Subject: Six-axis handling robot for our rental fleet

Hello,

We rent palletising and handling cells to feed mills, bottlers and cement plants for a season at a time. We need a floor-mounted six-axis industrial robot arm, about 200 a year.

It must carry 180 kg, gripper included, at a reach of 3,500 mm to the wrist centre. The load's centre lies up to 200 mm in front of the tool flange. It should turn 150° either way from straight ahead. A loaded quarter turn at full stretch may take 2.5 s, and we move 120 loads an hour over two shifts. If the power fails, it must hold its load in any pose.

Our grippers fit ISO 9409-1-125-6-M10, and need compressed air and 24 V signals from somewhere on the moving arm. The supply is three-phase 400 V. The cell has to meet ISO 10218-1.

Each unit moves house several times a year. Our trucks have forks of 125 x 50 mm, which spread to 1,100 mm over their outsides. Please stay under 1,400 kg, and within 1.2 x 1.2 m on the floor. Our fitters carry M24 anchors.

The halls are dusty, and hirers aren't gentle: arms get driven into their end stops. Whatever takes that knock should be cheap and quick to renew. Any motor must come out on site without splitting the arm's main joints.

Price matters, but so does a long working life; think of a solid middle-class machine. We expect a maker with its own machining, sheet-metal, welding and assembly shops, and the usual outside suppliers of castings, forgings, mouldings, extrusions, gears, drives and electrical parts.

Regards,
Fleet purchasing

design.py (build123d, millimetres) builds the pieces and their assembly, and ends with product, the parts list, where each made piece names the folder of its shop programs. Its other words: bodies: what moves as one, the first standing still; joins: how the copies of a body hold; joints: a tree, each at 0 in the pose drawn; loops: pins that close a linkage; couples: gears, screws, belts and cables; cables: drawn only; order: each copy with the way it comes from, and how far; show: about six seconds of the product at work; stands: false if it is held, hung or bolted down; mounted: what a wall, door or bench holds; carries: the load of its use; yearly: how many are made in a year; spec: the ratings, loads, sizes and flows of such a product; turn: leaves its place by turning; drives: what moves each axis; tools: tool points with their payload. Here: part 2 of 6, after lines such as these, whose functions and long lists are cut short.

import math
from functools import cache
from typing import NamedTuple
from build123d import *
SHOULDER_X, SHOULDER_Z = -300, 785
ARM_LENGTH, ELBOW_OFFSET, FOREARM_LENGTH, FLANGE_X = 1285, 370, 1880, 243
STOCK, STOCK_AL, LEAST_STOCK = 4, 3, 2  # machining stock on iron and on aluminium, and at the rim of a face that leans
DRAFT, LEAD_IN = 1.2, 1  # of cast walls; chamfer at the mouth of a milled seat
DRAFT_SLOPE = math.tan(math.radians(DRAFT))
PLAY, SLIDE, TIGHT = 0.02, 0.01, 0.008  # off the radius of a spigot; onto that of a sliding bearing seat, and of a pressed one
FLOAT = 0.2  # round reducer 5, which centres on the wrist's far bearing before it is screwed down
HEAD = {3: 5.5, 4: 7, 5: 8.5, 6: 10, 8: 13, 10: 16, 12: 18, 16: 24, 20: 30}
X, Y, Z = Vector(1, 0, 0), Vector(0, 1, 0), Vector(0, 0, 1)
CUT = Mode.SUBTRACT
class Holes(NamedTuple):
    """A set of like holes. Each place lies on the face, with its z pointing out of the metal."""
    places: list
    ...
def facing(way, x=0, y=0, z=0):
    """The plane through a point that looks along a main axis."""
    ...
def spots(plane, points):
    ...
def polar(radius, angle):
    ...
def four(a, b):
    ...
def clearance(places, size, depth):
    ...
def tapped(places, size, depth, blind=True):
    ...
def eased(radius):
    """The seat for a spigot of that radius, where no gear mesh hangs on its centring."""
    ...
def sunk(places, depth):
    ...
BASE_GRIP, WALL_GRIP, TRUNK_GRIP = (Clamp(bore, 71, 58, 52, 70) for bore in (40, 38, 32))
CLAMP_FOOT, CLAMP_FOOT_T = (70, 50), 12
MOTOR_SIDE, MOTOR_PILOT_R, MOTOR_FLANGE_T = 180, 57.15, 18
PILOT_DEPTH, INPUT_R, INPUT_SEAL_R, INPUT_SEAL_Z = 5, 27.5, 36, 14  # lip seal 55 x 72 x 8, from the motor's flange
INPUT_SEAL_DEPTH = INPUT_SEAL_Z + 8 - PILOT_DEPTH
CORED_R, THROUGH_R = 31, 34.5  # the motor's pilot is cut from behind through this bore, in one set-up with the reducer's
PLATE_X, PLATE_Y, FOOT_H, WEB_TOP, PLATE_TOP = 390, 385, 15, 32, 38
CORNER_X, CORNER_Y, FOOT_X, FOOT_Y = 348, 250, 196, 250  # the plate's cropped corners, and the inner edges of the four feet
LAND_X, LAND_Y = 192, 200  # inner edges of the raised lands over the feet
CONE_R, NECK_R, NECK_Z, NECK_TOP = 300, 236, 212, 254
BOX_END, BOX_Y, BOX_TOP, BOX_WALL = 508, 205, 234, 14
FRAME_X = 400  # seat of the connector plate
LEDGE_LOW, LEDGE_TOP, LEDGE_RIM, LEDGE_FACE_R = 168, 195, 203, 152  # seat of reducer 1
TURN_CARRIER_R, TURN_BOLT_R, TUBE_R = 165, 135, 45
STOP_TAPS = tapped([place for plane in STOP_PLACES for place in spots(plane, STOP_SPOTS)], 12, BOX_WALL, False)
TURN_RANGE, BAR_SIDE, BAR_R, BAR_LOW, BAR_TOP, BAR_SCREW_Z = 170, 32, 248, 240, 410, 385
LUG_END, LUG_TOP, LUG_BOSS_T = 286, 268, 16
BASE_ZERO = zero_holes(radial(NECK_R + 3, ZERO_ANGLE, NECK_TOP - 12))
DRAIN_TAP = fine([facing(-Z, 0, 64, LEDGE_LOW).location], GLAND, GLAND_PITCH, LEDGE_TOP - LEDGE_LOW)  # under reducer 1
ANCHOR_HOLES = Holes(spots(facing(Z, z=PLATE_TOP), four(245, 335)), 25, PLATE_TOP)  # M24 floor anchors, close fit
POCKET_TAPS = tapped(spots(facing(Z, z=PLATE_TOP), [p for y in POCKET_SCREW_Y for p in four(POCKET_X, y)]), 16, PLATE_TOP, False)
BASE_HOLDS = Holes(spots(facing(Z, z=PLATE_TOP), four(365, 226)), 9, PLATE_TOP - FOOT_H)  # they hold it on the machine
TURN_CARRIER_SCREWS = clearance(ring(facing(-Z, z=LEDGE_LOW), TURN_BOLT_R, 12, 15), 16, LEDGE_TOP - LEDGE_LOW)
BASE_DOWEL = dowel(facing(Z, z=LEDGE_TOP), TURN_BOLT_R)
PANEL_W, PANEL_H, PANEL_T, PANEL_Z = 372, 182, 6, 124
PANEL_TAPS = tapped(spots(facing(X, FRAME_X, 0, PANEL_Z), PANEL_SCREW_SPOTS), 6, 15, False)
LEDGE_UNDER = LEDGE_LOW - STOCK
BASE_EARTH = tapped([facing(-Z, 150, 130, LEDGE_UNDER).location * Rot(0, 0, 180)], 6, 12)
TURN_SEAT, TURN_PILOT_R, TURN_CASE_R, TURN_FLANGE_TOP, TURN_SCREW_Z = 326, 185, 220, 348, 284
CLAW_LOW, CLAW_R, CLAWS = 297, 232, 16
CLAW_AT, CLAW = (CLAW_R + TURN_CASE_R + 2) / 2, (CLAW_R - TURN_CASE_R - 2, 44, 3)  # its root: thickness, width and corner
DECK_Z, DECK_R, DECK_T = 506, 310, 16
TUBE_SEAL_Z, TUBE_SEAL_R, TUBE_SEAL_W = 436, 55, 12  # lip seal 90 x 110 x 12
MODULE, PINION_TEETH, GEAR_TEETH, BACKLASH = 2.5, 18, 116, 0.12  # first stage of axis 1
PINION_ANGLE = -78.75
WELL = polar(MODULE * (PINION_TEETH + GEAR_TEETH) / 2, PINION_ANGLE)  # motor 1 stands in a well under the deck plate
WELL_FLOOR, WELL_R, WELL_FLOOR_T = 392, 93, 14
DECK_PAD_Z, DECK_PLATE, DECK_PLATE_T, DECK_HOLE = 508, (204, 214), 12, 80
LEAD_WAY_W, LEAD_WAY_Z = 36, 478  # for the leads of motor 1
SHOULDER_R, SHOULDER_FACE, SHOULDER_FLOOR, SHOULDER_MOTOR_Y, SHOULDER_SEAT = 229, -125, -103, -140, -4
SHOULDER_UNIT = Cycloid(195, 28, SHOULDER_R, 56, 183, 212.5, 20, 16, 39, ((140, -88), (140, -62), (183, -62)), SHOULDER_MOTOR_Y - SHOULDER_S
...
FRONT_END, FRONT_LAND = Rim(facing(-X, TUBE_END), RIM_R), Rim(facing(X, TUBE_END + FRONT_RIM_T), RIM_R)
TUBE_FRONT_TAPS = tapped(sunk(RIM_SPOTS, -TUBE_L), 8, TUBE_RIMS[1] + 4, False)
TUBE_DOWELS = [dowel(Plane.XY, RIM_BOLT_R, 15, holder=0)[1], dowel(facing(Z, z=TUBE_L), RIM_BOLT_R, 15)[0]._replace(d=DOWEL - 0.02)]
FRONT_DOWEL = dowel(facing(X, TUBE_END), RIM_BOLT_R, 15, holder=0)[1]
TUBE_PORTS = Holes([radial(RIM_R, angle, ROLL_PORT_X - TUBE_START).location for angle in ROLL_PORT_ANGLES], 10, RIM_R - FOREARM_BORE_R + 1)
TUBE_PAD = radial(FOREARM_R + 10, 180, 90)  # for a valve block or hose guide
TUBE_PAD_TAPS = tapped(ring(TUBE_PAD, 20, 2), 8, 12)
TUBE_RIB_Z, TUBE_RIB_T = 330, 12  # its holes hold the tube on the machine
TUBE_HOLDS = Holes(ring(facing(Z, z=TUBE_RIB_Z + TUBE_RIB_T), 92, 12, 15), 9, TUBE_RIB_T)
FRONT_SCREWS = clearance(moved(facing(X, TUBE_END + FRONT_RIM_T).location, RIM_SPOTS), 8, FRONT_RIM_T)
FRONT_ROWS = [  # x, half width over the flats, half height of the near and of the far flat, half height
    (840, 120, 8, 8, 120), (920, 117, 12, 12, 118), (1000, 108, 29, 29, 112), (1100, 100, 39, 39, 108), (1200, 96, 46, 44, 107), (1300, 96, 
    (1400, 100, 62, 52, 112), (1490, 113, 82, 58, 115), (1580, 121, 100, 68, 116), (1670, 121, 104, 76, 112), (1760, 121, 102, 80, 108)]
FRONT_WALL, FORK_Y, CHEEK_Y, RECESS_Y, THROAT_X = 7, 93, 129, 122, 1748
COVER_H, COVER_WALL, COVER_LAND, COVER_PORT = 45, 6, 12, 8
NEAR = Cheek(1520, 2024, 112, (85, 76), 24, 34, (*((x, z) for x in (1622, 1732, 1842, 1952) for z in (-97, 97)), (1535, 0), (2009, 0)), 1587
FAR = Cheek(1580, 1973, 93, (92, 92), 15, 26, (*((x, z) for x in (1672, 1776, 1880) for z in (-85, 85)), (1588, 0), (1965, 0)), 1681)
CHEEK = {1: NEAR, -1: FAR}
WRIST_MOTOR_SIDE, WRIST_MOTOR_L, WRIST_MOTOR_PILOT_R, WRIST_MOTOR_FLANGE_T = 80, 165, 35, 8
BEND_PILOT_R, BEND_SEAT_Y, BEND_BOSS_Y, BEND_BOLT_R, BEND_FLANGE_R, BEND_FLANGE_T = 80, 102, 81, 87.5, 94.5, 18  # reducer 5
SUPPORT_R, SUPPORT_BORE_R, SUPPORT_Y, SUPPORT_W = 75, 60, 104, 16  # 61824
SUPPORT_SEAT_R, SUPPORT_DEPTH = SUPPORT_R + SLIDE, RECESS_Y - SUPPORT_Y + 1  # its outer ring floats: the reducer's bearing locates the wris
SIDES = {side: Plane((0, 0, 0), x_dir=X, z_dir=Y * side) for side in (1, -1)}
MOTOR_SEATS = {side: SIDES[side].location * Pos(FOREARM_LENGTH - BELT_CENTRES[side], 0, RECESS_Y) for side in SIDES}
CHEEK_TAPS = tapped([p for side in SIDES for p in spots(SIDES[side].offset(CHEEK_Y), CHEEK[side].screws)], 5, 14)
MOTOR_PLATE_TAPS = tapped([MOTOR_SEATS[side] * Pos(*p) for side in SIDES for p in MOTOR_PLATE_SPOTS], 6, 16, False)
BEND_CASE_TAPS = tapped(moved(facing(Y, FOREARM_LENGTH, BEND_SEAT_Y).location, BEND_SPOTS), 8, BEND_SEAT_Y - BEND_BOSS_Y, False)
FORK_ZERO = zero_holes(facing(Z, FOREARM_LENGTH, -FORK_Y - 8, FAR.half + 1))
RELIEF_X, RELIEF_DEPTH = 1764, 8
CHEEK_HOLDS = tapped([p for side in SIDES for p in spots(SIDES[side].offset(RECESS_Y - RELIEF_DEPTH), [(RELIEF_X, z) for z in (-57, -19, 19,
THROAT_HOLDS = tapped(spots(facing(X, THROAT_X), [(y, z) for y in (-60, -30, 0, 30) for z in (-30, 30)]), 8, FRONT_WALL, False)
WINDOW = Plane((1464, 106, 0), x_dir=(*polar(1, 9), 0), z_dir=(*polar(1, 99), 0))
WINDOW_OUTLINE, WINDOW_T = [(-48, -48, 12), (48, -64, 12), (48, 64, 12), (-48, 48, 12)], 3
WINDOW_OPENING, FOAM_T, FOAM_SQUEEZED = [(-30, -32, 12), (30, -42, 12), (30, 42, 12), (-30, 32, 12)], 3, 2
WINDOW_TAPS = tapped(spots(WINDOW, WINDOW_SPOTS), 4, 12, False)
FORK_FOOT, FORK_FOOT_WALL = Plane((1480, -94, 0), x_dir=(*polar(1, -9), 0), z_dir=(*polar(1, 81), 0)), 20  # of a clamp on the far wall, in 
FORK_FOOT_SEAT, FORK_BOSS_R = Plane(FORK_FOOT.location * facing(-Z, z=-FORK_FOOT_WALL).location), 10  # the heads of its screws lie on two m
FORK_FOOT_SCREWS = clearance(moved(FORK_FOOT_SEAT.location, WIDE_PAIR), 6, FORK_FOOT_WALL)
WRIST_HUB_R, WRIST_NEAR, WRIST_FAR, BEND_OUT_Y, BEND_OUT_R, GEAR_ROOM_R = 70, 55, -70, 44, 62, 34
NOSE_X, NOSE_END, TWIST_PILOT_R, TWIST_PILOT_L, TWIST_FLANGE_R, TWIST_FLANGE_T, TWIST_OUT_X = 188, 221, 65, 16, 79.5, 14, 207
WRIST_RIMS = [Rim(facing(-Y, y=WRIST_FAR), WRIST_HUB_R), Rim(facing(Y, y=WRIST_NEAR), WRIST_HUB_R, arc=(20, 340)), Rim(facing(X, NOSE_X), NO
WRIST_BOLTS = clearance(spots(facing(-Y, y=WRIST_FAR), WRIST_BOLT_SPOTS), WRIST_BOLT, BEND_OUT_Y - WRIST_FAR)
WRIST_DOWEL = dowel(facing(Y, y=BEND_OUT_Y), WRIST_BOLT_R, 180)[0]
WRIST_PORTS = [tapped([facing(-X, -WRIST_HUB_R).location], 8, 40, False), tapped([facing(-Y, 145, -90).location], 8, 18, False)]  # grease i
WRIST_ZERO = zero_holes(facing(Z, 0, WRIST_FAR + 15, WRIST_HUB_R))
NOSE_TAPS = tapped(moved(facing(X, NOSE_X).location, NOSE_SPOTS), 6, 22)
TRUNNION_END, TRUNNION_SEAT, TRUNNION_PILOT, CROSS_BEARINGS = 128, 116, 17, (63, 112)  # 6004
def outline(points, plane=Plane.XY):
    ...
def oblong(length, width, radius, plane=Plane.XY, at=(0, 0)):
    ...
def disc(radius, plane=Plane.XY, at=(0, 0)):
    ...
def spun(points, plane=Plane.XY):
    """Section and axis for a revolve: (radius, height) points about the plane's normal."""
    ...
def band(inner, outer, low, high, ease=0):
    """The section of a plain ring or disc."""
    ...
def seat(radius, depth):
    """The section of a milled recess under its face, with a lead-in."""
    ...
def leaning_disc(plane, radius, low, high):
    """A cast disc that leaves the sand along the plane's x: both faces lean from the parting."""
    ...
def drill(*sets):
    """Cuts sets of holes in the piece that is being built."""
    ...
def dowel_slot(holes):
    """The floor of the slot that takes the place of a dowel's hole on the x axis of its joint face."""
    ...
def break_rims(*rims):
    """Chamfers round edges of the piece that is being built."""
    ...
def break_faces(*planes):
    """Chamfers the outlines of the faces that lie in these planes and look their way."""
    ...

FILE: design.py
def involute(teeth, radius):
    """Half the angle that a tooth spans at a radius."""
    pitch_r, angle = MODULE * teeth / 2, math.radians(20)
    roll = math.acos(min(1, pitch_r * math.cos(angle) / radius))
    return (math.pi * MODULE / 2 - BACKLASH) / (2 * pitch_r) + math.tan(angle) - angle - math.tan(roll) + roll


def flank(teeth, count=5):
    """Radius and half angle along a flank, from root to tip."""
    root, tip = MODULE * (teeth / 2 - 1.25), MODULE * (teeth / 2 + 1)
    return [(r := root + (tip - root) * k / (count - 1), math.degrees(involute(teeth, r))) for k in range(count)]


def gear_outline(teeth, plane):
    edges, side, step = [], flank(teeth, 7), 360 / teeth
    (root, wide), (tip, narrow) = side[0], side[-1]
    for at in (k * step for k in range(teeth)):
        edges += [Edge.make_spline([Vector(polar(r, at - a)) for r, a in side]),
                  Edge.make_three_point_arc(polar(tip, at - narrow), polar(tip, at), polar(tip, at + narrow)),
                  Edge.make_spline([Vector(polar(r, at + a)) for r, a in side[::-1]]),
                  Edge.make_three_point_arc(polar(root, at + wide), polar(root, at + step / 2), polar(root, at + step - wide))]
    return plane * Face(Wire(edges))


def keyway(radius, width, rise, plane):
    """The section of a hub's keyway, toward +x."""
    return outline([(0, -width / 2), (radius + rise, -width / 2), (radius + rise, width / 2), (0, width / 2)], plane)


def key_outline(width, length, radius, z):
    """A round-ended key along z, seen from +x at that radius."""
    return oblong(width, length, width / 2, facing(X, radius, 0, z))


# ================================================================ castings
@cache
def base_outside(end=BOX_END):
    with BuildPart() as base:
        side = [(-PLATE_X, -CORNER_Y, 60), (-CORNER_X, -PLATE_Y, 20), (CORNER_X, -PLATE_Y, 20), (PLATE_X, -CORNER_Y, 60), (PLATE_X, 2 - BOX_Y, 30), (BOX_END - 30, 2 - BOX_Y)]
        extrude(outline(side + [(x, -y, *r) for x, y, *r in side[::-1]], facing(Z, z=FOOT_H)), WEB_TOP - FOOT_H, taper=2)
        foot = [(FOOT_X, FOOT_Y, 20), (PLATE_X - 3, FOOT_Y, 20), (CORNER_X - 1, PLATE_Y - 1, 20), (FOOT_X, PLATE_Y - 1, 20)]
        for a, b in four(1, 1):
            extrude(outline([(a * x, b * y, r) for x, y, r in foot], facing(Z, z=FOOT_H)), -FOOT_H - STOCK, taper=2)
        revolve(*spun([(0, FOOT_H), (CONE_R + 16, FOOT_H), (CONE_R + 15, WEB_TOP - 1), (CONE_R + 2, PLATE_TOP + 8, 20), (NECK_R + 5, NECK_Z, 60), (NECK_R, NECK_TOP, 6), (0, NECK_TOP)]))
        box = [(-BOX_Y - 3, FOOT_H), (BOX_Y + 3, FOOT_H), (BOX_Y - 1, BOX_TOP, 8), (1 - BOX_Y, BOX_TOP, 8)]
        extrude(outline(box, facing(X)), end)
        fillet(base.edges().filter_by(lambda edge: edge.geom_type not in (GeomType.LINE, GeomType.CIRCLE) and PLATE_TOP + 2 < edge.center().Z < BOX_TOP + 6 and edge.center().X < CONE_R - 20), 14)
        land = [(LAND_X, LAND_Y), (PLATE_X - 2, LAND_Y, 8), (PLATE_X - 2, CORNER_Y, 58), (CORNER_X - 1.5, PLATE_Y - 2, 18), (LAND_X, PLATE_Y - 2, 8)]
        for a, b in four(1, 1):
            extrude(outline([(a * x, b * y, *r) for x, y, *r in land[::a * b]], facing(Z, z=WEB_TOP - 1)), PLATE_TOP - WEB_TOP + 1, taper=3)
        flank = [Vector(polar(r, TURN_RANGE - 179)) + Vector(polar(BAR_SIDE / 2, TURN_RANGE - 89)) for r in (NECK_R - 8, LUG_END)]  # of the stop lug
        extrude(outline([(p.X, side * p.Y, 4) for side in (1, -1) for p in flank[::side]], facing(Z, z=BOX_TOP - 1)), LUG_TOP - BOX_TOP + 1, taper=DRAFT)
    return base.part


@cache
def base_room():
    """The hollow under the neck and in the rear box."""
    inside_y, low, high = BOX_Y - BOX_WALL, FOOT_H + BOX_WALL, BOX_TOP - BOX_WALL
    with BuildPart() as room:
        extrude(oblong(2 * inside_y, high - low, 6, facing(X, 0, 0, (low + high) / 2)), BOX_END + 1)
        revolve(*spun(band(0, NECK_R + 7, LEDGE_UNDER, NECK_TOP)), mode=CUT)
        extrude(oblong(130, 130, 30, facing(-Z, NECK_R + 15, 0, high)), LUG_BOSS_T, taper=30, mode=CUT)  # it backs the stop lug
        extrude(oblong(2 * BOX_Y, BOX_TOP, 0, facing(-X, FRAME_X, 0, PANEL_Z)), PANEL_TAPS.depth, mode=CUT)
        extrude(oblong(PANEL_W - 42, PANEL_H - 38, 15, facing(-X, FRAME_X, 0, PANEL_Z)), PANEL_TAPS.depth)
        revolve(*spun([(0, FOOT_H - 1), (CONE_R - 14, FOOT_H - 1), (CONE_R - 14, PLATE_TOP + 6, 20), (NECK_R + 5, LEDGE_UNDER, 12), (TUBE_R - STOCK, LEDGE_UNDER),
                       (TUBE_R - STOCK, LEDGE_RIM), (0, LEDGE_RIM)]))
    return room.part


@cache
def neck_pocket():
    """The room for reducer 1."""
    with BuildPart() as pocket:
        revolve(*spun([(0, LEDGE_TOP + STOCK), (TURN_CARRIER_R - STOCK - 1, LEDGE_TOP + STOCK), (TURN_CARRIER_R - STOCK, LEDGE_RIM), (TURN_CASE_R, LEDGE_RIM, 10), (TURN_CASE_R + 3, LUG_TOP + 1), (0, LUG_TOP + 1)]))
    return pocket.part


@cache
def base_casting():
    with BuildPart() as base:
        add(base_outside())
        add([base_room(), neck_pocket()], mode=CUT)
    return base.part


def make_base():
    with BuildPart() as base:
        add(base_casting())
        split(bisect_by=Plane.XY)
        revolve(*spun(seat(eased(TURN_CARRIER_R), LEDGE_RIM - LEDGE_TOP), facing(Z, z=LEDGE_RIM)), mode=CUT)
        revolve(*spun(band(0, LEDGE_FACE_R, LEDGE_UNDER, LEDGE_LOW)), mode=CUT)
        revolve(*spun(seat(TUBE_R, LEDGE_RIM - LEDGE_LOW), facing(-Z, z=LEDGE_LOW)), mode=CUT)
        drill(ANCHOR_HOLES, POCKET_TAPS, BASE_HOLDS, TURN_CARRIER_SCREWS, PANEL_TAPS, BASE_EARTH, BASE_DOWEL[0], STOP_TAPS, DRAIN_TAP, BASE_ZERO)
    return base.part


def deck_pad(plane, inset=0):
    x, y, r = 100 - inset, 105 - inset, max(16 - inset, 4)
    return outline([(-x, -y, r), (x, -y, r), (x, y, r), (inset / 5 - 15, y, r), (-x, 67 - 0.65 * inset, r)], plane)


def arm_relief(wall=0):
    """The deck falls away where the lower arm swings down."""
    return outline([(-206 + 1.6 * wall, DECK_Z + 6), (-340, 408 - 1.25 * wall), (-340, DECK_Z + 6)], Plane.XZ.offset(wall - 12)), -320


@cache
def turret_room():
    """Gear case inside the bowl, round the motor's well and the cable boss; its corners are bevelled."""
    roof = DECK_Z - DECK_T
    with BuildPart() as room:
        revolve(*spun([(0, CLAW_LOW), (TURN_PILOT_R - STOCK, CLAW_LOW), (TURN_PILOT_R - STOCK, TURN_FLANGE_TOP), (236, TURN_FLANGE_TOP, -4), (270, 394), (DECK_R - 14, 422, -8),
                       (DECK_R - 14, roof, -6), (72, roof, -6), (72, TUBE_SEAL_Z - STOCK), (0, TUBE_SEAL_Z - STOCK)]))
        revolve(*spun([(0, WELL_FLOOR - WELL_FLOOR_T), (WELL_R + 10, WELL_FLOOR - WELL_FLOOR_T, -5), (WELL_R + 10, DECK_Z), (0, DECK_Z)], facing(Z, *WELL)), mode=CUT)
        extrude(*arm_relief(14), mode=CUT)
        extrude(disc(36, facing(Z, *WELL, TURN_FLANGE_TOP - 4)), 10)  # room for the pinion's washer
        extrude(oblong(140, BAR_BOSS_W, 14, facing(Z, -BAR_BOSS_R[0] - 70, 0, BAR_BOSS_LOW)), BAR_TOP + 16 - BAR_BOSS_LOW, taper=DRAFT, mode=CUT)
        extrude(disc(TOE_PAD_R, facing(-Z, *TOE_PAD_AT, roof)), TOE_PAD_T, taper=45, mode=CUT)
        for y in FOOTING_Y:
            extrude(outline([(-DECK_R, TURN_FLANGE_TOP), *FOOTING, (-DECK_R, roof)], Plane.XZ.offset(-y)), FOOTING_T / 2, both=True, mode=CUT)
        for holes, radius, length in ((DECK_HOLDS, 10, 130), (DECK_TAPS, 16, 36), (TURN_CASE_TAPS, 13, 35), (DOG_TAPS, 12, 34)):  # bosses: no hole opens into the oil
            for place in holes.places:
                extrude(disc(radius, Plane(place)), -length, mode=CUT)
    return room.part


@cache
def raking_rib():
    """It leans against the shoulder housing, and widens into the rear wall."""
    with BuildPart() as rib:
        extrude(outline([(-194, 495), (-10, 495), (-10, 806), (-62, 796), (-108, 722, 300), (-175, DECK_Z + 3, 14), (-194, DECK_Z - 1)], facing(X, -134)), 70)
        extrude(outline([(-134, -200), (-94, -200), (-94, -124, 200), (-66, -10, 4), (-134, -10)], facing(Z, z=490)), 320, mode=Mode.INTERSECT)
    return rib.part


@cache
def pedestal_niche():
    with BuildPart() as niche:
        extrude(outline([(NICHE_FRONT, DECK_Z, NICHE_R), (NICHE_BACK, DECK_Z), (NICHE_BACK, 700), (NICHE_FRONT, 700)], Plane.XZ.offset(-SHOULDER_FACE)), -NICHE_DEPTH)
        fillet(niche.edges().group_by(Axis.Y)[-1].filter_by(lambda edge: edge.center().X < NICHE_BACK - 1 and edge.center().Z < 690), NICHE_R / 2)
    return niche.part


@cache
def anchor_boss():
    """It carries the balancer's fixed pin, outside the far wall."""
    (x, y, z), r, root = ANCHOR_SEAT.origin, ANCHOR_BOSS_R, FAR_WALL_Y + FAR_WALL_T - 7
    with BuildPart() as boss:
        extrude(outline([*ANCHOR_FOOT, (x - r - 1, z + r, r), (x + r, z + r, r - 1), (x + r, z - r / 2, r)], Plane.XZ.offset(-y - STOCK)), y + STOCK - root, taper=-DRAFT)
        extrude(outline([(root, 420), (245, 440), (y + STOCK + 1, z - r - 5), (y + STOCK + 1, z + 2 * r), (root, z + 2 * r)], facing(X)), DECK_R, mode=Mode.INTERSECT)
    return boss.part


@cache
def anchor_pocket():
    with BuildPart() as pocket:
        extrude(oblong(*ANCHOR_POCKET, facing(Y, ANCHOR_POCKET_AT[0], FAR_WALL_Y - 4, ANCHOR_POCKET_AT[1])), ANCHOR_POCKET_DEPTH + 4, taper=DRAFT)
    return pocket.part


TURRET_BOWL = [(0, TURN_SEAT - STOCK), (243, TURN_SEAT - STOCK), (252, 333, 10), (285, 385), (294, 389, 6), (DECK_R + 8, 420, 16), (DECK_R + 1.5, 448, 40), (DECK_R, DECK_Z, 5), (0, DECK_Z)]
GATE_PAD, GATE_SIZE = facing(-X, SHOULDER_X - SHOULDER_R, -30, SHOULDER_Z), (60, 26)


@cache
def turret_bowl():
    """It leaves the sand along z, with the boss and the slot of the stop bar."""
    with BuildPart() as bowl:
        revolve(*spun(TURRET_BOWL))
        extrude(oblong(60, BAR_BOSS_W, 14, facing(-Z, 30 - BAR_BOSS_R[1], 0, BAR_TOP)), BAR_TOP - BAR_BOSS_LOW, taper=DRAFT)
        extrude(oblong(80, BAR_SLOT_W, 2.5, facing(Z, -BAR_R - 40, 0, BAR_SLOT_LOW)), BAR_TOP + 2 - BAR_SLOT_LOW, taper=DRAFT, mode=CUT)
        extrude(deck_pad(facing(Z, *WELL, DECK_Z)), DECK_PAD_Z + STOCK - DECK_Z, taper=DRAFT)
    return bowl.part


def turret_claws():
    with BuildPart() as claws:
        with BuildSketch(Plane.XY.offset(TURN_SEAT - STOCK)):
            with PolarLocations(CLAW_AT, CLAWS, 180 / CLAWS):
                RectangleRounded(*CLAW)
        extrude(amount=CLAW_LOW - TURN_SEAT, taper=DRAFT)
    return claws.solids()


@cache
def shoulder_room():
    """For reducer 2."""
    cast_r, pad, mouth = SHOULDER_UNIT.pilot_r - STOCK, SHOULDER_MOTOR_Y - STOCK, SHOULDER_SEAT + STOCK
    with BuildPart() as room:
        revolve(*spun([(0, pad), (CORED_R - 1, pad), (CORED_R, SHOULDER_FLOOR), (156, SHOULDER_FLOOR, -4), (cast_r - 1, -74, -5), (cast_r + 1, mouth), (0, mouth)], SHOULDER))
    return room.part


@cache
def well_room():
    """The well of motor 1, the harness's way up, and the channel between them."""
    floor, top = WELL_FLOOR - WELL_FLOOR_T, DECK_PAD_Z + STOCK
    with BuildPart() as room:
        revolve(*spun([(0, floor), (SLEEVE_PILOT_R - STOCK, floor), (SLEEVE_PILOT_R - STOCK, WELL_FLOOR + STOCK), (WELL_R, WELL_FLOOR + STOCK), (WELL_R, top), (0, top)], facing(Z, *WELL)))
        revolve(*spun([(0, TUBE_SEAL_Z - STOCK), (TUBE_SEAL_R - STOCK, TUBE_SEAL_Z - STOCK), (TUBE_SEAL_R - STOCK, DECK_Z - 7), (62, DECK_Z - 7), (62, top), (0, top)]))
        extrude(oblong(70, LEAD_WAY_W, 0, Plane.XY.rotated((0, 0, PINION_ANGLE)).offset(LEAD_WAY_Z), (65, 0)), top - LEAD_WAY_Z)
    return room.part

@cache
def turret_casting():
    side_view, wall, far = Plane.XZ, REAR_WALL, Plane.XZ.offset(-FAR_WALL_Y)
    with BuildPart() as turret:
        # rear wall with its arch and pocket, far wall and the web between them
        extrude(outline([(-150, 495), (256, 495), (254, 766, 8), (40, 768, 300), (-85, 800, 60), (-150, 850)], wall), -WALL_T)
        extrude(outline([(-125, 490), (133, 490), (133, 718, 70), (-125, 718, 125)], wall), -WALL_T, mode=CUT)
        fillet(turret.edges().filter_by(lambda edge: abs(edge.tangent_at(0.5).dot(wall.z_dir)) < 0.5 and edge.center().Z > DECK_Z), 5)
        extrude(outline([(151, DECK_Z + 2, 5), (234, DECK_Z + 2, 5), (234, 714, 8), (151, 714, 8)], wall), -WALL_POCKET, mode=CUT)
        extrude(outline([(-126, 495), (-122, 590, 130), (-20, 742, 160), (90, 775, 200), (170, 792, 200), (262, 794, 12), (272, 680, 300), (268, 560, 60), (226, 495)], far), -FAR_WALL_T)
        extrude(oblong(130, 52, 25, far, (48, SLOT_Z)), -FAR_WALL_T, mode=CUT)
        fillet([edge for face in turret.faces().filter_by(Axis.Y) if face.center().Y > FAR_WALL_Y - 1 for edge in face.edges() if edge.center().Z > DECK_Z], 6)
        extrude(outline([(216, 62), (WEB_X, 72, 4), (WEB_X, 140, 4), (228, 142), (228, FAR_WALL_Y + 10), (205, FAR_WALL_Y + 10)], facing(Z, z=495)), 269)
        revolve(*spun(band(0, SHOULDER_R + 8, SHOULDER_SEAT, 100), SHOULDER), mode=CUT)
        # pedestal with a niche in its near side, and the raking rib behind it
        loft([outline([*front, (-392, 640), (-160, 720), (-130, 630), (-130, 425)], side_view.offset(-y)) for y, front in PEDESTAL_FRONTS.items()], ruled=True)
        add(pedestal_niche(), mode=CUT)
        add([raking_rib(), anchor_boss()])
        extrude(oblong(WALL_GRIP.length + 10, 50, 6, WALL_CLAMP, (0, -6)), -26)  # shelf for the harness clamp
        extrude(outline([(FAR_WALL_Y + 10, 495), (FAR_WALL_Y + 4, 560), (FAR_WALL_Y - 3, DECK_Z + 3, 34), (FAR_WALL_Y - 50, DECK_Z - 2), (FAR_WALL_Y - 50, 495)], facing(X, -112)), 326)
        extrude(outline([(-120, 770), (-34, 770), (-34, 882, 5), (-120, 851)], side_view.offset(-SHOULDER_SEAT)), 28)  # the lower arm's lug meets it a degree past the range
        extrude(oblong(22, 30, 3, side_view.offset(24), (SHOULDER_X + 2, SHOULDER_Z + SHOULDER_R + 2)), 30)  # zero mark
        # shoulder housing
        cast_seat = SHOULDER_SEAT + STOCK
        revolve(*spun([(0, SHOULDER_FACE), (172, SHOULDER_FACE, 10), (SHOULDER_R - 82 * DRAFT_SLOPE, -82, 14), (SHOULDER_R, cast_seat), (0, cast_seat)], SHOULDER))
        loft([oblong(*GATE_SIZE, 0, GATE_PAD), oblong(GATE_SIZE[0] + 8, GATE_SIZE[1] + 16, 0, GATE_PAD.offset(-4), (-4, 0))], ruled=True)  # the gate is cut off here
        extrude(outline([(SHOULDER_X, SHOULDER_Z), (-390, 640), (-338, 566), (-215, 566, 150), (NICHE_BACK, 634, 10), (NICHE_BACK, 600), (NICHE_BACK + 2, 600), (NICHE_BACK + 2, 720)], side_view.offset(60)), -60 - SHOULDER_FACE)
        extrude(oblong(*SHOULDER_PAD, side_view.offset(-SHOULDER_PAD_ROOT), (SHOULDER_X, SHOULDER_Z)), STOCK - SHOULDER_MOTOR_Y + SHOULDER_PAD_ROOT, taper=DRAFT)
        add(shoulder_room(), mode=CUT)
        for place in SHOULDER_PORTS.places:
            extrude(disc(PORT_SINK_R, Plane(place)), PORT_SINK, mode=CUT)
        # bowl, the deck drawn out under the pedestal, and claws
        add([turret_bowl(), *turret_claws()])
        loft([outline([(-150, -255), (x, y, 150), (tip, SHOULDER_FACE + 1, 20), (tip + 4, -60), (-150, -60)], facing(Z, z=z)) for x, y, tip, z in ((-226, -198, -262, 436), (-270, -212, -350, DECK_Z))], ruled=True)
        extrude(*arm_relief(), mode=CUT)
        add(turret_room(), mode=CUT)
        add([well_room(), anchor_pocket()], mode=CUT)
    return turret.part


def make_turret():
    well, pad = facing(Z, *WELL), facing(-Y, SHOULDER_X, SHOULDER_MOTOR_Y, SHOULDER_Z)
    with BuildPart() as turret:
        add(turret_casting())
        split(bisect_by=facing(Z, z=CLAW_LOW))
        revolve(*spun(band(0, TURN_CASE_R + 1, TURN_SEAT - STOCK, TURN_SEAT)), mode=CUT)
        revolve(*spun(seat(eased(TURN_PILOT_R), TURN_FLANGE_TOP - TURN_SEAT), facing(-Z, z=TURN_SEAT)), mode=CUT)
        revolve(*spun(seat(TUBE_SEAL_R, TUBE_SEAL_W + STOCK), facing(-Z, z=TUBE_SEAL_Z - STOCK)), mode=CUT)
        extrude(oblong(*DECK_PLATE, 0, well.offset(DECK_PAD_Z)), STOCK, mode=CUT)
        revolve(*spun(band(0, WELL_R - 1.5, WELL_FLOOR, WELL_FLOOR + STOCK), well), mode=CUT)
        revolve(*spun(seat(eased(SLEEVE_PILOT_R), WELL_FLOOR_T), well.offset(WELL_FLOOR)), mode=CUT)
        revolve(*spun(band(0, SHOULDER_R + 2, SHOULDER_SEAT, SHOULDER_SEAT + STOCK), SHOULDER), mode=CUT)
        revolve(*spun(seat(SHOULDER_UNIT.pilot_r, SHOULDER_UNIT.pilot_l), SHOULDER.offset(SHOULDER_SEAT)), mode=CUT)
        extrude(oblong(MOTOR_SIDE + 12, MOTOR_SIDE + 12, 0, pad), STOCK, mode=CUT)
        revolve(*spun(seat(MOTOR_PILOT_R, PILOT_DEPTH), pad), mode=CUT)
        revolve(*spun(seat(INPUT_SEAL_R, INPUT_SEAL_DEPTH), pad.offset(-PILOT_DEPTH)), mode=CUT)
        extrude(disc(THROUGH_R, pad), -2 * INPUT_SEAL_DEPTH - 10, mode=CUT)
        extrude(disc(2 * ANCHOR_BOSS_R, ANCHOR_SEAT), STOCK, mode=CUT)
        revolve(*spun(seat(PIN_PILOT_R, PIN_PILOT_L), ANCHOR_SEAT), mode=CUT)
        drill(TURN_CASE_TAPS, *TURN_PORTS, DECK_HOLDS, DECK_TAPS, WALL_CLAMP_TAPS, DECK_CLAMP_TAPS, WELL_TAPS, SHOULDER_CASE_TAPS, SHOULDER_MOTOR_TAPS, SHOULDER_PORTS, TURN_DOWEL[0],
              DOG_TAPS, WEB_TAPS, TURRET_ZERO, BAR_TAP, *WALL_SOCKET_TAPS, ANCHOR_TAP)
        extrude(dowel_slot(SHOULDER_DOWEL[0]), SHOULDER_DOWEL[0].depth, mode=CUT)
        break_rims(SHOULDER_RIM)
        break_faces(facing(-Z, z=CLAW_LOW), pad)
    return turret.part


def arm_section(z, front, rear, near, wall=0):
    """Eight sides, with 1.5 degrees of draft from the parting."""
    lean, cut, near, back = math.tan(math.radians(1.5)), ARM_CHAMFER - 0.6 * wall, near + wall, ARM_BACK - wall
    side = [((ARM_PARTING - near - cut) * lean + cut, near, 10), ((ARM_PARTING - near - cut) * lean, near + cut, 6), (0, ARM_PARTING), ((back - cut - ARM_PARTING) * lean, back - cut, 10), ((back - cut - ARM_PARTING) * lean + cut, back, 10)]
    side = [point for point in side if not wall or point[1] != ARM_PARTING]
    return outline([(rear - wall - p[0], *p[1:]) for p in side] + [(front + wall + p[0], *p[1:]) for p in side[::-1]], facing(Z, z=z))


@cache
def arm_outside():
    with BuildPart() as arm:
        loft([arm_section(*row) for row in ARM_ROWS])
        for hub in (LOW_HUB, TOP_HUB):
            revolve(*spun([(0, hub.lip), (hub.r - 3, hub.lip, 3), (hub.r, ARM_PARTING), (hub.back_r + 26, ARM_BACK - 26, HUB_CORNER_R), (hub.back_r, ARM_BACK + STOCK), (0, ARM_BACK + STOCK)], facing(Y, z=hub.z)))
        extrude(outline([(-170, 60), (-186, 122, 20), (-62, 274, 20), (12, 280, 20), (96, 196, 20), (60, 60)], facing(-Y, y=40)), 37, taper=8)  # buttress of the stop
        extrude(oblong(50, 46, 4, ARM_LUG), ARM_LUG_H, taper=1.5)
        revolve(*spun([(0, 0), (SHOULDER_R + 4, 0), (SHOULDER_R + 2.5, LOW_HUB.lip, 3), (0, LOW_HUB.lip)], facing(Y)), mode=CUT)  # room for the flange of reducer 2
        for block in BLOCKS:  # stop blocks: two degrees past the elbow's range the front one meets the housing's lug, the rear one its barrel
            extrude(oblong(BLOCK_L, BLOCK_W, 5, block, (BLOCK_R, 0)), BLOCK_H, taper=BLOCK_DRAFT)
    return arm.part


@cache
def arm_room():
    """The core, up to the outside faces: beam, both hubs and their openings."""
    with BuildPart() as room:
        loft([arm_section(*row, ARM_WALL) for row in ARM_ROWS[2:-1]])
        revolve(*spun(band(0, SHOULDER_R + 16, 0, LOW_HUB.lip + 14), facing(Y)), mode=CUT)
        for hub in (LOW_HUB, TOP_HUB):
            revolve(*spun(band(0, hub.case_r + 14, 0, hub.seat + hub.wall + STOCK), facing(Y, z=hub.z)), mode=CUT)
            floor, roof = hub.seat + hub.wall + STOCK, ARM_BACK - ARM_WALL
            revolve(*spun([(0, floor), (hub.r - 16, floor, 8), (hub.back_r + 10, roof, HUB_CORNER_R), (hub.mouth_r, roof), (hub.mouth_r, ARM_BACK + STOCK + 1), (0, ARM_BACK + STOCK + 1)], facing(Y, z=hub.z)))
        rim, rim_r = HUB_BACK - CRANK_RIM_T, HUB_COVER_R[LOW_HUB]  # it takes the screws of the shoulder cover
        revolve(*spun([(LOW_HUB.mouth_r, rim, 3), (rim_r, rim), (rim_r + 30, HUB_BACK), (LOW_HUB.mouth_r, HUB_BACK)], facing(Y)), mode=CUT)
        (x, z), (r, height), floor = WEDGE_TIP, WEDGE_HAUNCH, LOW_HUB.seat + LOW_HUB.wall + STOCK
        revolve(*spun([(0, LOW_HUB.lip), (r + 4, LOW_HUB.lip), (r + 2, floor - 1), (r / 3, floor + r / 4, 30), (0, floor + height)], facing(Y, x, 0, z)), mode=CUT)
        for x, z in ARM_WINDOWS:
            extrude(disc(ARM_WINDOW_R, facing(-Y, x, ARM_PARTING, z)), ARM_PARTING, taper=1.5)
        extrude(oblong(EYE_W, EYE_L, EYE_W / 2, facing(X, 40, EYE_Y, EYE_Z)), 120)
    return room.part


def hub_recess(hub):
    """The section that the pattern leaves free for a reducer."""
    floor = hub.seat - STOCK
    return [(0, hub.lip - 1), (hub.case_r + 5, hub.lip - 1), (hub.case_r + 2, hub.seat - HUB_PILOT, 8), (hub.carrier_r - STOCK, hub.seat - HUB_PILOT), (hub.carrier_r - STOCK - 1, floor),
            (50, floor), (46, hub.seat + STOCK), (0, hub.seat + STOCK)]


@cache
def arm_casting():
    with BuildPart() as arm:
        add(arm_outside())
        add(arm_room(), mode=CUT)
        for hub in (LOW_HUB, TOP_HUB):
            revolve(*spun(hub_recess(hub), facing(Y, z=hub.z)), mode=CUT)
    return arm.part


def make_lower_arm():
    with BuildPart() as arm:
        add(arm_casting())
        for hub in (LOW_HUB, TOP_HUB):
            axis, land = facing(Y, z=hub.z), HEAD[hub.bolt] / 2 + 1
            revolve(*spun(seat(eased(hub.carrier_r), HUB_PILOT), facing(-Y, 0, hub.seat - HUB_PILOT, hub.z)), mode=CUT)
            revolve(*spun(band(hub.bolt_r - land, hub.bolt_r + land, hub.seat + hub.wall, hub.seat + hub.wall + STOCK), axis), mode=CUT)
            revolve(*spun(band(0, hub.r, HUB_BACK, ARM_BACK + STOCK), axis), mode=CUT)
            drill(HUB_SCREWS[hub], HUB_JACKS[hub], HUB_DOWELS[hub])
        revolve(*spun(seat(eased(CRANK_PILOT_R), CRANK_PILOT_L + 1), CRANK_FACE), mode=CUT)
        drill(COVER_TAPS, CRANK_TAPS, RIM_DOWEL, ARM_EARTH, ARM_CLAMP_TAPS, BEAM_FOOT_SCREWS, ARM_ZERO)
    return arm.part


@cache
def elbow_outside():
    """It leaves the sand along y, from a parting through axis 4."""
    side_view, barrel, axis, pocket_top = Plane.XZ, facing(X, z=ELBOW_OFFSET), facing(Y), Plane.XZ.offset(-BARREL_R)
    with BuildPart() as housing:
        # web like a drop, which runs from the bowl round axis 3 into the barrel
        drop = [(0, 0), polar(BOWL_R - 1, -24), (258, 104, 150), (280, 192, 130), (338, 256), (338, 332), (-82, 332), polar(BOWL_R - 1, 162)]
        out, down = polar(BARREL_R - 1, -90 - HAUNCH_ANGLE)
        haunch = [(out, ELBOW_OFFSET + down), (BOWL_LIP, ELBOW_OFFSET + down + (out - BOWL_LIP) * math.tan(math.radians(HAUNCH_ANGLE)), HAUNCH_R)]
        extrude(outline([(BOWL_LIP, -100), (BOWL_RIM, -100), (BOWL_RIM, 272, 130), (152, 325), (out, 325), *haunch], facing(X, -200)), 600)
        extrude(outline(drop, side_view), BARREL_R, both=True, taper=DRAFT, mode=Mode.INTERSECT)
        extrude(outline([(350, 40), (288, 84, 70), (268, 134), (256, 180), (350, 180)], facing(Z, z=90)), 250, mode=CUT)
        pocket_side = [(246, 108, 120), (257, 186, 90), (236, 340), (50, 340), (20, 150)]
        extrude(outline([(20, 28), (206, 28, 8), *pocket_side], pocket_top), BARREL_R - BOWL_LIP - WEB_T, taper=DRAFT, mode=CUT)
        pocket, root = BOWL_R - BOWL_WALL, BOWL_R + 1.5
        revolve(*spun([(0, BOWL_LIP), (root + BOWL_LIP * DRAFT_SLOPE, BOWL_LIP), (root, 0), (root - BOWL_RIM * DRAFT_SLOPE, BOWL_RIM), (0, BOWL_RIM)], axis))
        revolve(*spun([(0, BOWL_FLOOR), (132, BOWL_FLOOR, 20), (pocket - 2, BOWL_GUTTER, 10), (pocket, BOWL_RIM + 1), (0, BOWL_RIM + 1)], axis), mode=CUT)
        extrude(outline([(0, 0), polar(BOWL_R - 14, -22), *pocket_side], pocket_top), BARREL_R - BOWL_FLOOR - 10, taper=DRAFT, mode=CUT)
        for angle in range(45, 360, 90):
            extrude(oblong(70, 12.5, 0, axis.rotated((0, angle, 0)).offset(BOWL_GUTTER), (145, 0)), ELBOW_MOTOR_Y - BOWL_GUTTER - 2, taper=DRAFT)
        extrude(oblong(*ELBOW_PAD, axis.offset(ELBOW_PAD_ROOT)), ELBOW_MOTOR_Y + STOCK - ELBOW_PAD_ROOT, taper=DRAFT)
        extrude(oblong(*ELBOW_LUG, ELBOW_LUG_ROOT, ELBOW_LUG_AT), ELBOW_LUG_H, taper=BLOCK_DRAFT)
        # barrel round axis 4, cut away behind its bulkhead
        revolve(*spun(band(0, BARREL_R, -104, BARREL_END + STOCK), barrel))
        behind = [(37, 298, 300), (-60, 262, 150), (-108, 236, 40), (-146, 153), (-200, 153), (-200, 560), (BULKHEAD[0], 560)]
        extrude(outline([(BULKHEAD[0], 345, 8), *behind], side_view), -200, mode=CUT)
        extrude(outline([(BULKHEAD[0], 492), (112, 468, 90), (72, 330, 60), (30, 296), *behind[1:]], side_view), 200, mode=CUT)
        extrude(outline([(-200, -BOWL_LIP), (40, -BOWL_LIP, 20), (75, 200), (-200, 200)], facing(-Z, z=400)), 400 - BOWL_R + HAUNCH_R, mode=CUT)  # room for the lower arm
        extrude(oblong(*EAR_SIZE, 12, EAR), EAR_T, taper=DRAFT)
        extrude(oblong(*UPRIGHT, BULKHEAD_BACK, UPRIGHT_AT), BULKHEAD[0] - BULKHEAD[1], taper=DRAFT)
        revolve(*spun([(0, BULKHEAD[1]), (84, BULKHEAD[1]), (82, 242, 10), (0, 242)], GEAR_BOSS))
        extrude(oblong(52, 56, 10, BARREL_MARK.offset(-16)), 16, taper=DRAFT)  # zero marks
        extrude(oblong(16, 36, 3, Plane(BOWL_MARK.origin - Y * BOWL_MARK.origin.Y, x_dir=BOWL_MARK.z_dir, z_dir=Y), (-7.5, 0)), 27, taper=DRAFT)
    return housing.part


@cache
def barrel_room():
    """For the motor and the reducer of axis 4."""
    inside, flange, web, cored = BARREL_R - BARREL_WALL, ROLL_SEAT - ROLL_FLANGE_T, BULKHEAD[0] + WEB_T, ROLL_PILOT_R - STOCK
    with BuildPart() as room:
        revolve(*spun([(0, BULKHEAD[0]), (BULKHEAD_R, BULKHEAD[0]), (BULKHEAD_R, BULKHEAD[1]), (BARREL_COVER_R, BULKHEAD[1], 3), (BARREL_COVER_R, web, 5), (inside, web, 8), (inside, flange, 8), (cored, flange),
                       (cored, ROLL_SEAT + STOCK), (inside, ROLL_SEAT + STOCK, 6), (inside, BARREL_END + STOCK), (0, BARREL_END + STOCK)], facing(X, z=ELBOW_OFFSET)))
        revolve(*spun([(0, BULKHEAD[1] + 1), (73, BULKHEAD[1] + 1, 6), (72, 232, 10), (0, 232)], GEAR_BOSS))
        extrude(disc(17, Plane(PLATE_TAP.places[0])), -30, mode=CUT)  # boss for the plate's bolt
    return room.part


@cache
def trough_room():
    """The open rear of the barrel, with the sight hole."""
    with BuildPart() as room:
        revolve(*spun(band(0, BARREL_R - BARREL_WALL, -120, BULKHEAD[0]), facing(X, z=ELBOW_OFFSET)))
        extrude(disc(SIGHT_HOLE[3], Plane(SIGHT_HOLE[:3], z_dir=(0, 0.8, -0.6))), 34, both=True)
    return room.part


@cache
def bowl_room():
    """For reducer 3, and the pocket in the web's far side."""
    axis, cast_r, cast_seat, mouth_r, floor = facing(Y), ELBOW_UNIT.pilot_r - STOCK, -ELBOW_SEAT - STOCK, ELBOW_UNIT.flange_r + 6, BOWL_FLOOR - BOWL_FLOOR_T
    with BuildPart() as room:
        extrude(outline([(0, 0), (8, 160), (32, 286), (-58, 246, 100), (-96, 224, 25), (-128, 160, 200), (-160, 60)], Plane.XZ.offset(-BOWL_LIP)), BOWL_LIP + BOWL_WALL - BOWL_RIM, taper=DRAFT)
        revolve(*spun([(0, BOWL_LIP), (BOWL_R - 1, BOWL_LIP), (BOWL_R + 2, BOWL_RIM), (0, BOWL_RIM)], axis), mode=CUT)
        revolve(*spun(band(0, BARREL_R, -120, BULKHEAD[0]), facing(X, z=ELBOW_OFFSET)), mode=CUT)
        revolve(*spun([(0, BOWL_LIP), (mouth_r + 0.5, BOWL_LIP), (mouth_r, cast_seat, 3), (cast_r + 1, cast_seat), (cast_r - 0.5, 66, 12), (122, floor, 8), (CORED_R, floor), (CORED_R - 1, BOWL_RIM), (0, BOWL_RIM)], axis))
    return room.part


@cache
def elbow_casting():
    with BuildPart() as housing:
        add(elbow_outside())
        for room in (barrel_room(), trough_room(), bowl_room()):
            add(room, mode=CUT)
        for side in (1, -1):  # posts for the harness clamp
            extrude(oblong(20, 24, 8, ELBOW_CLAMP.offset(ELBOW_CLAMP_AT[0] - BULKHEAD[0] - 1), (side * TRUNK_GRIP.pitch / 2, 0)), BULKHEAD[0] + 1 - ELBOW_CLAMP_AT[0], taper=DRAFT)
    return housing.part


def make_elbow_housing():
    back, pad, barrel = facing(-Y, y=-ELBOW_SEAT), facing(Y, y=ELBOW_MOTOR_Y), facing(X, z=ELBOW_OFFSET)
    with BuildPart() as housing:
        add(elbow_casting())
        revolve(*spun(band(0, ELBOW_UNIT.flange_r + 2, 0, STOCK), back), mode=CUT)
        revolve(*spun(seat(ELBOW_UNIT.pilot_r, ELBOW_UNIT.pilot_l), back), mode=CUT)
        extrude(oblong(MOTOR_SIDE + 10, MOTOR_SIDE + 10, 0, pad), STOCK, mode=CUT)
        revolve(*spun(seat(MOTOR_PILOT_R, PILOT_DEPTH), pad), mode=CUT)
        revolve(*spun(seat(INPUT_SEAL_R, INPUT_SEAL_DEPTH), pad.offset(-PILOT_DEPTH)), mode=CUT)
        extrude(disc(THROUGH_R, pad), -2 * INPUT_SEAL_DEPTH - 10, mode=CUT)
        revolve(*spun(band(0, BARREL_R + 20, BARREL_END, BARREL_END + STOCK), barrel), mode=CUT)
        revolve(*spun(band(0, ADAPTER_R + 2, ROLL_SEAT, ROLL_SEAT + STOCK), barrel), mode=CUT)
        revolve(*spun(seat(eased(ROLL_PILOT_R), ADAPTER_PILOT_L + 1), barrel.offset(ROLL_SEAT)), mode=CUT)
        drill(ROLL_CASE_TAPS, BULKHEAD_TAPS, ELBOW_CLAMP_TAPS, PLATE_TAP, ELBOW_CASE_TAPS, ELBOW_MOTOR_TAPS, ELBOW_PORTS, ELBOW_DOWELS[1], EAR_TAPS, ELBOW_ZEROS)
        extrude(dowel_slot(ELBOW_DOWELS[0]), ELBOW_DOWELS[0].depth, mode=CUT)
        break_rims(*BARREL_RIMS)
        break_faces(pad)
    return housing.part


def zero_mark(plane, length):
    """A cast vee along a flange's rim."""
    return outline([(RIM_R - 2, 0), (RIM_R + 2, -4), (RIM_R + 2, 4)], plane), length

@cache
def tube_outside():
    """The faces of both flanges lean from the parting, which lies across x."""
    rims, lean = ((1 - STOCK, TUBE_RIMS[0] + 2), (TUBE_L - TUBE_RIMS[1], TUBE_L + STOCK - 1)), 3
    collar_r, collar_z = RIM_COLLAR[0], TUBE_RIMS[0] + RIM_COLLAR[1]
    with BuildPart() as tube:
        for low, high in rims:
            extrude(outline([(-RIM_R - 1, low), (0, low - lean), (RIM_R + 1, low), (RIM_R + 1, high), (0, high + lean), (-RIM_R - 1, high)], Plane.XZ), RIM_R + 1, both=True)
        revolve(*spun(band(0, RIM_R, -10, TUBE_L + 10)), mode=Mode.INTERSECT)
        revolve(*spun([(0, 10), (collar_r, 10), (collar_r, collar_z), (FOREARM_R, collar_z + collar_r - FOREARM_R, 8), (FOREARM_R, rims[1][0] - 7, 12), (FOREARM_R + 9, rims[1][0] + 1), (0, rims[1][0] + 1)]))
        extrude(*zero_mark(Plane.XY.offset(-10), TUBE_L + 20), mode=CUT)
        extrude(oblong(64, 32, 8, TUBE_PAD.offset(-14)), 14, taper=5)
    return tube.part


TUBE_CORE = [(FOREARM_BORE_R, TUBE_RIB_Z, 5), (76, TUBE_RIB_Z, 4), (76, TUBE_RIB_Z + TUBE_RIB_T, 4), (FOREARM_BORE_R, TUBE_RIB_Z + TUBE_RIB_T, 5)]


def make_forearm_tube():
    with BuildPart() as tube:
        add(tube_outside())
        revolve(*spun([(0, -10), (FOREARM_BORE_R, -10), *TUBE_CORE, (FOREARM_BORE_R, TUBE_L + 10), (0, TUBE_L + 10)]), mode=CUT)
        for end in (facing(-Z), facing(Z, z=TUBE_L)):
            revolve(*spun(band(0, RIM_R + 1, 0, 10), end), mode=CUT)
            revolve(*spun(seat(eased(RIM_PILOT_R), RIM_PILOT_L), end), mode=CUT)
        revolve(*spun(band(RIM_LAND_R, RIM_R + 1, TUBE_RIMS[0], TUBE_RIMS[0] + 6)), mode=CUT)
        drill(TUBE_SCREWS, TUBE_FRONT_TAPS, TUBE_HOLDS, *TUBE_DOWELS, TUBE_PORTS, TUBE_PAD_TAPS)
        break_rims(*TUBE_ENDS, TUBE_LAND)
    return tube.part


def front_section(x, wide, near, far, high, wall=0):
    """Round above and below, flat on both sides."""
    wide, high, flats = wide - wall - 7 * (bool(wall) and x > 1350), high - wall, [flat * (1 - wall / 60) for flat in (near, far)]
    edges = []
    for side, flat in zip((1, -1), flats):
        shoulder, rise = flat + (high - flat) * (0.77 if flat < 50 else 0.72), Vector(-flat / high, 1 - 0.8 * flat / high).normalized()
        edges.append(Edge.make_line((side * wide, -flat), (side * wide, flat)))
        for way in (1, -1):
            crown = [Vector(side * y, way * z) for y, z in ((wide, flat), (0.62 * wide, shoulder), (0, high))]
            edges.append(Edge.make_spline(crown, [Vector(side * rise.X, way * rise.Y), -X * side], scale=False))
    return facing(X, x) * Face(Wire(edges))


def cover_outline(cheek, plane, inset=0):
    rear, front, high, (a, b) = cheek.rear + inset, cheek.front - inset, cheek.half - inset, (max(r - inset, 2) for r in cheek.radii)
    return outline([(rear, -high, a), (front, -high, b), (front, high, b), (rear, high, a)], plane)


def throat(back=0):
    """The gap of the fork, seen from the side."""
    x = THROAT_X - back
    return outline([(x - 62, -135), (2100, -135), (2100, 135), (x - 62, 135), (x, 45, 20), (x, -45, 20)], Plane.XZ)


@cache
def front_room():
    """The core, with its prints in both motors' openings."""
    with BuildPart() as room:
        loft([front_section(*row, FRONT_WALL) for row in FRONT_ROWS])
        extrude(disc(RIM_PILOT_R - 12, facing(X, TUBE_END - 12)), 40)
        extrude(throat(FRONT_WALL), 130, both=True, mode=CUT)
        extrude(oblong(114, 144, 10, WINDOW), -WINDOW_TAPS.depth, taper=11, mode=CUT)
        extrude(oblong(*(size + 8 for size in CLAMP_FOOT), 6, FORK_FOOT), -30, taper=-11, mode=CUT)
        extrude(outline(WINDOW_OPENING, WINDOW), 25, dir=-Y)
        for at in MOTOR_SEATS.values():
            extrude(oblong(WRIST_MOTOR_SIDE + 11, WRIST_MOTOR_SIDE + 7, 8, Plane(at).offset(-30)), 60, taper=DRAFT)
    return room.part


@cache
def front_outside():
    """It leaves the sand along y; two cores form the gap of the fork."""
    axis, heads = facing(X), TUBE_END + FRONT_RIM_T
    with BuildPart() as forearm:
        loft([front_section(*row) for row in FRONT_ROWS])
        for way, side in SIDES.items():
            extrude(cover_outline(CHEEK[way], side.offset(BEND_BOSS_Y), -1), CHEEK_Y + STOCK_AL - BEND_BOSS_Y, taper=DRAFT)
        extrude(throat(), FORK_Y, both=True, mode=CUT)
        add([leaning_disc(axis, RIM_R, TUBE_END - LEAST_STOCK, heads + LEAST_STOCK), leaning_disc(axis, RIM_PILOT_R + STOCK_AL, SPIGOT_X - LEAST_STOCK, TUBE_END)])
        revolve(*spun([(0, TUBE_END), (RIM_COLLAR[0], TUBE_END), (RIM_COLLAR[0], heads + RIM_COLLAR[1]), (107, heads + 26), (0, heads + 26)], axis))
        extrude(*zero_mark(facing(X, SPIGOT_X), FRONT_RIM_T + 12), mode=CUT)
        extrude(disc(BEND_FLANGE_R + 3, facing(Y, FOREARM_LENGTH, BEND_BOSS_Y)), FORK_Y - BEND_BOSS_Y)
        for way, side in SIDES.items():
            floor = side.offset(CHEEK_Y + STOCK_AL)
            extrude(cover_outline(CHEEK[way], floor, CHEEK[way].rim + STOCK_AL), RECESS_Y - CHEEK_Y, taper=2, mode=CUT)
            extrude(oblong(24, 136, 10, floor, (RELIEF_X, 0)), RECESS_Y - RELIEF_DEPTH - CHEEK_Y - STOCK_AL, taper=DRAFT, mode=CUT)
            extrude(disc(BEND_PILOT_R - 2 if way > 0 else SUPPORT_R - 5, floor, (FOREARM_LENGTH, 0)), -55, taper=DRAFT, mode=CUT)
        extrude(disc(BEND_FLANGE_R + 4, facing(-Y, FOREARM_LENGTH, CHEEK_Y + STOCK_AL)), CHEEK_Y - BEND_SEAT_Y, taper=DRAFT, mode=CUT)
        extrude(outline(WINDOW_OUTLINE, WINDOW), 12, taper=-11, mode=CUT)
        for place in FORK_FOOT_SCREWS.places:
            extrude(disc(FORK_BOSS_R, Plane(place).offset(-10)), 10 + STOCK_AL, taper=12)
    return forearm.part


@cache
def front_casting():
    with BuildPart() as forearm:
        add(front_outside())
        add(front_room(), mode=CUT)
    return forearm.part


def make_front_forearm():
    with BuildPart() as forearm:
        add(front_casting())
        revolve(*spun([(0, 800), (RIM_R + 1, 800), (RIM_R + 1, TUBE_END), (RIM_PILOT_R - PLAY, TUBE_END), (RIM_PILOT_R - PLAY, SPIGOT_X, -LEAD_IN), (0, SPIGOT_X)], facing(X)), mode=CUT)
        revolve(*spun(band(RIM_LAND_R, RIM_R + 1, 0, 6), facing(X, TUBE_END + FRONT_RIM_T)), mode=CUT)
        for way, side in SIDES.items():
            extrude(cover_outline(CHEEK[way], side.offset(CHEEK_Y), -2), STOCK_AL, mode=CUT)
            extrude(cover_outline(CHEEK[way], side.offset(RECESS_Y), CHEEK[way].rim), 20, mode=CUT)
        extrude(disc(BEND_FLANGE_R + 1, facing(Y, FOREARM_LENGTH, BEND_SEAT_Y)), STOCK_AL, mode=CUT)
        revolve(*spun(seat(BEND_PILOT_R + FLOAT, BEND_SEAT_Y - BEND_BOSS_Y), facing(Y, FOREARM_LENGTH, BEND_SEAT_Y)), mode=CUT)
        revolve(*spun(seat(SUPPORT_SEAT_R, SUPPORT_DEPTH), facing(-Y, FOREARM_LENGTH, -RECESS_Y)), mode=CUT)
        for place in FORK_FOOT_SCREWS.places:
            extrude(disc(FORK_BOSS_R, Plane(place)), STOCK_AL + 1, mode=CUT)
        drill(FRONT_SCREWS, CHEEK_TAPS, MOTOR_PLATE_TAPS, BEND_CASE_TAPS, CHEEK_HOLDS, THROAT_HOLDS, WINDOW_TAPS, FRONT_DOWEL, FORK_FOOT_SCREWS, FORK_ZERO)
        break_rims(FRONT_END, FRONT_LAND)
        break_faces(*(side.offset(CHEEK_Y) for side in SIDES.values()))
    return forearm.part


@cache
def cover_outside(cheek):
    """z from the gasket."""
    with BuildPart() as cover:
        loft([cover_outline(cheek, Plane.XY.offset(z), inset) for z, inset in ((-STOCK_AL, 0), (9, 0.5), (COVER_H, cheek.slope))], ruled=True)
        fillet(cover.edges().group_by(Axis.Z)[-1], 6)
    return cover.part


@cache
def cover_room(cheek):
    with BuildPart() as room:
        loft([cover_outline(cheek, Plane.XY.offset(z), inset) for z, inset in ((-STOCK_AL, cheek.rim), (COVER_H - COVER_WALL, cheek.slope + 4))], ruled=True)
        fillet(room.edges().group_by(Axis.Z)[-1], 4)
    return room.part


COVER_SCREWS = {cheek: clearance(spots(facing(Z, z=COVER_LAND), cheek.screws), 5, COVER_LAND) for cheek in (NEAR, FAR)}
COVER_PORTS = {cheek: tapped(spots(facing(Z, z=COVER_H), [(cheek.port, 0)]), COVER_PORT, COVER_WALL, False) for cheek in (NEAR, FAR)}


def belt_cover(cheek):
    with BuildPart() as cover:
        add(cover_outside(cheek))
        add(cover_room(cheek), mode=CUT)
        split(bisect_by=Plane.XY)
        drill(COVER_SCREWS[cheek], COVER_PORTS[cheek], Holes(sunk(COVER_SCREWS[cheek].places, -30), 10, 30))
        break_faces(facing(-Z))
    return cover.part


def make_side_cover():
    return belt_cover(NEAR)


def make_far_cover():
    return belt_cover(FAR)


@cache
def wrist_outside():
    """It leaves the sand along z."""
    with BuildPart() as body:
        revolve(*spun([(0, 0), (54, 0), (56, 88, 5), (78, 96, 8), (90, 138, 30), (85.8, NOSE_X + 6), (0, NOSE_X + 6)], facing(X)))
        add(leaning_disc(Plane((0, 0, 0), x_dir=Z, z_dir=X), 100, -10, NOSE_X + LEAST_STOCK), mode=Mode.INTERSECT)
        add(leaning_disc(Plane((0, 0, 0), x_dir=Z, z_dir=Y), WRIST_HUB_R, WRIST_FAR - LEAST_STOCK, WRIST_NEAR + LEAST_STOCK))
    return body.part


@cache
def wrist_room():
    """For the mitre gears and reducer 6."""
    cored = TWIST_PILOT_R - STOCK_AL
    with BuildPart() as room:
        revolve(*spun([(0, 0), (30, 0), (30, 62, 10), (42, 76, 10), (42, 98, 6), (68, 106, 8), (78, 140, 20), (77, 152, 6), (cored, 158, 4), (cored, NOSE_X + 6), (0, NOSE_X + 6)], facing(X)))
        revolve(*spun([(0, WRIST_FAR - 6), (GEAR_ROOM_R - STOCK_AL, WRIST_FAR - 6), (GEAR_ROOM_R - STOCK_AL, 35, 6), (0, 37)], facing(Y)))
    return room.part


def make_wrist_body():
    with BuildPart() as body:
        add(wrist_outside())
        add(wrist_room(), mode=CUT)
        for face, radius, depth in ((facing(X, NOSE_X), eased(TWIST_PILOT_R), TWIST_PILOT_L), (facing(Y, y=WRIST_NEAR), eased(BEND_OUT_R), WRIST_NEAR - BEND_OUT_Y), (facing(-Y, y=WRIST_FAR), GEAR_ROOM_R, TRUNNION_PILOT + 1)):
            revolve(*spun(band(0, 90 if face.z_dir == X else WRIST_HUB_R + 1, 0, 2 * STOCK_AL), face), mode=CUT)
            revolve(*spun(seat(radius, depth), face), mode=CUT)
        drill(WRIST_BOLTS, NOSE_TAPS, WRIST_DOWEL, *WRIST_PORTS, WRIST_ZERO)
        break_rims(*WRIST_RIMS)
    return body.part


# ================================================================ turned pieces: sections as (radius, z, chamfer)
EASE = -0.5
TUBE_SEAT_R, TUBE_TRACK_R = TUBE_R + 0.045, TUBE_R - 0.1
CABLE_TUBE = [(39, LEDGE_LOW - 6, EASE), (50, LEDGE_LOW - 6, EASE), (50, LEDGE_LOW), (TUBE_SEAT_R, LEDGE_LOW), (TUBE_SEAT_R, LEDGE_TOP), (TUBE_TRACK_R, LEDGE_TOP + 2),
              (TUBE_TRACK_R, TUBE_SEAL_Z + 18, -1.5), (39, TUBE_SEAL_Z + 18, -1.5)]
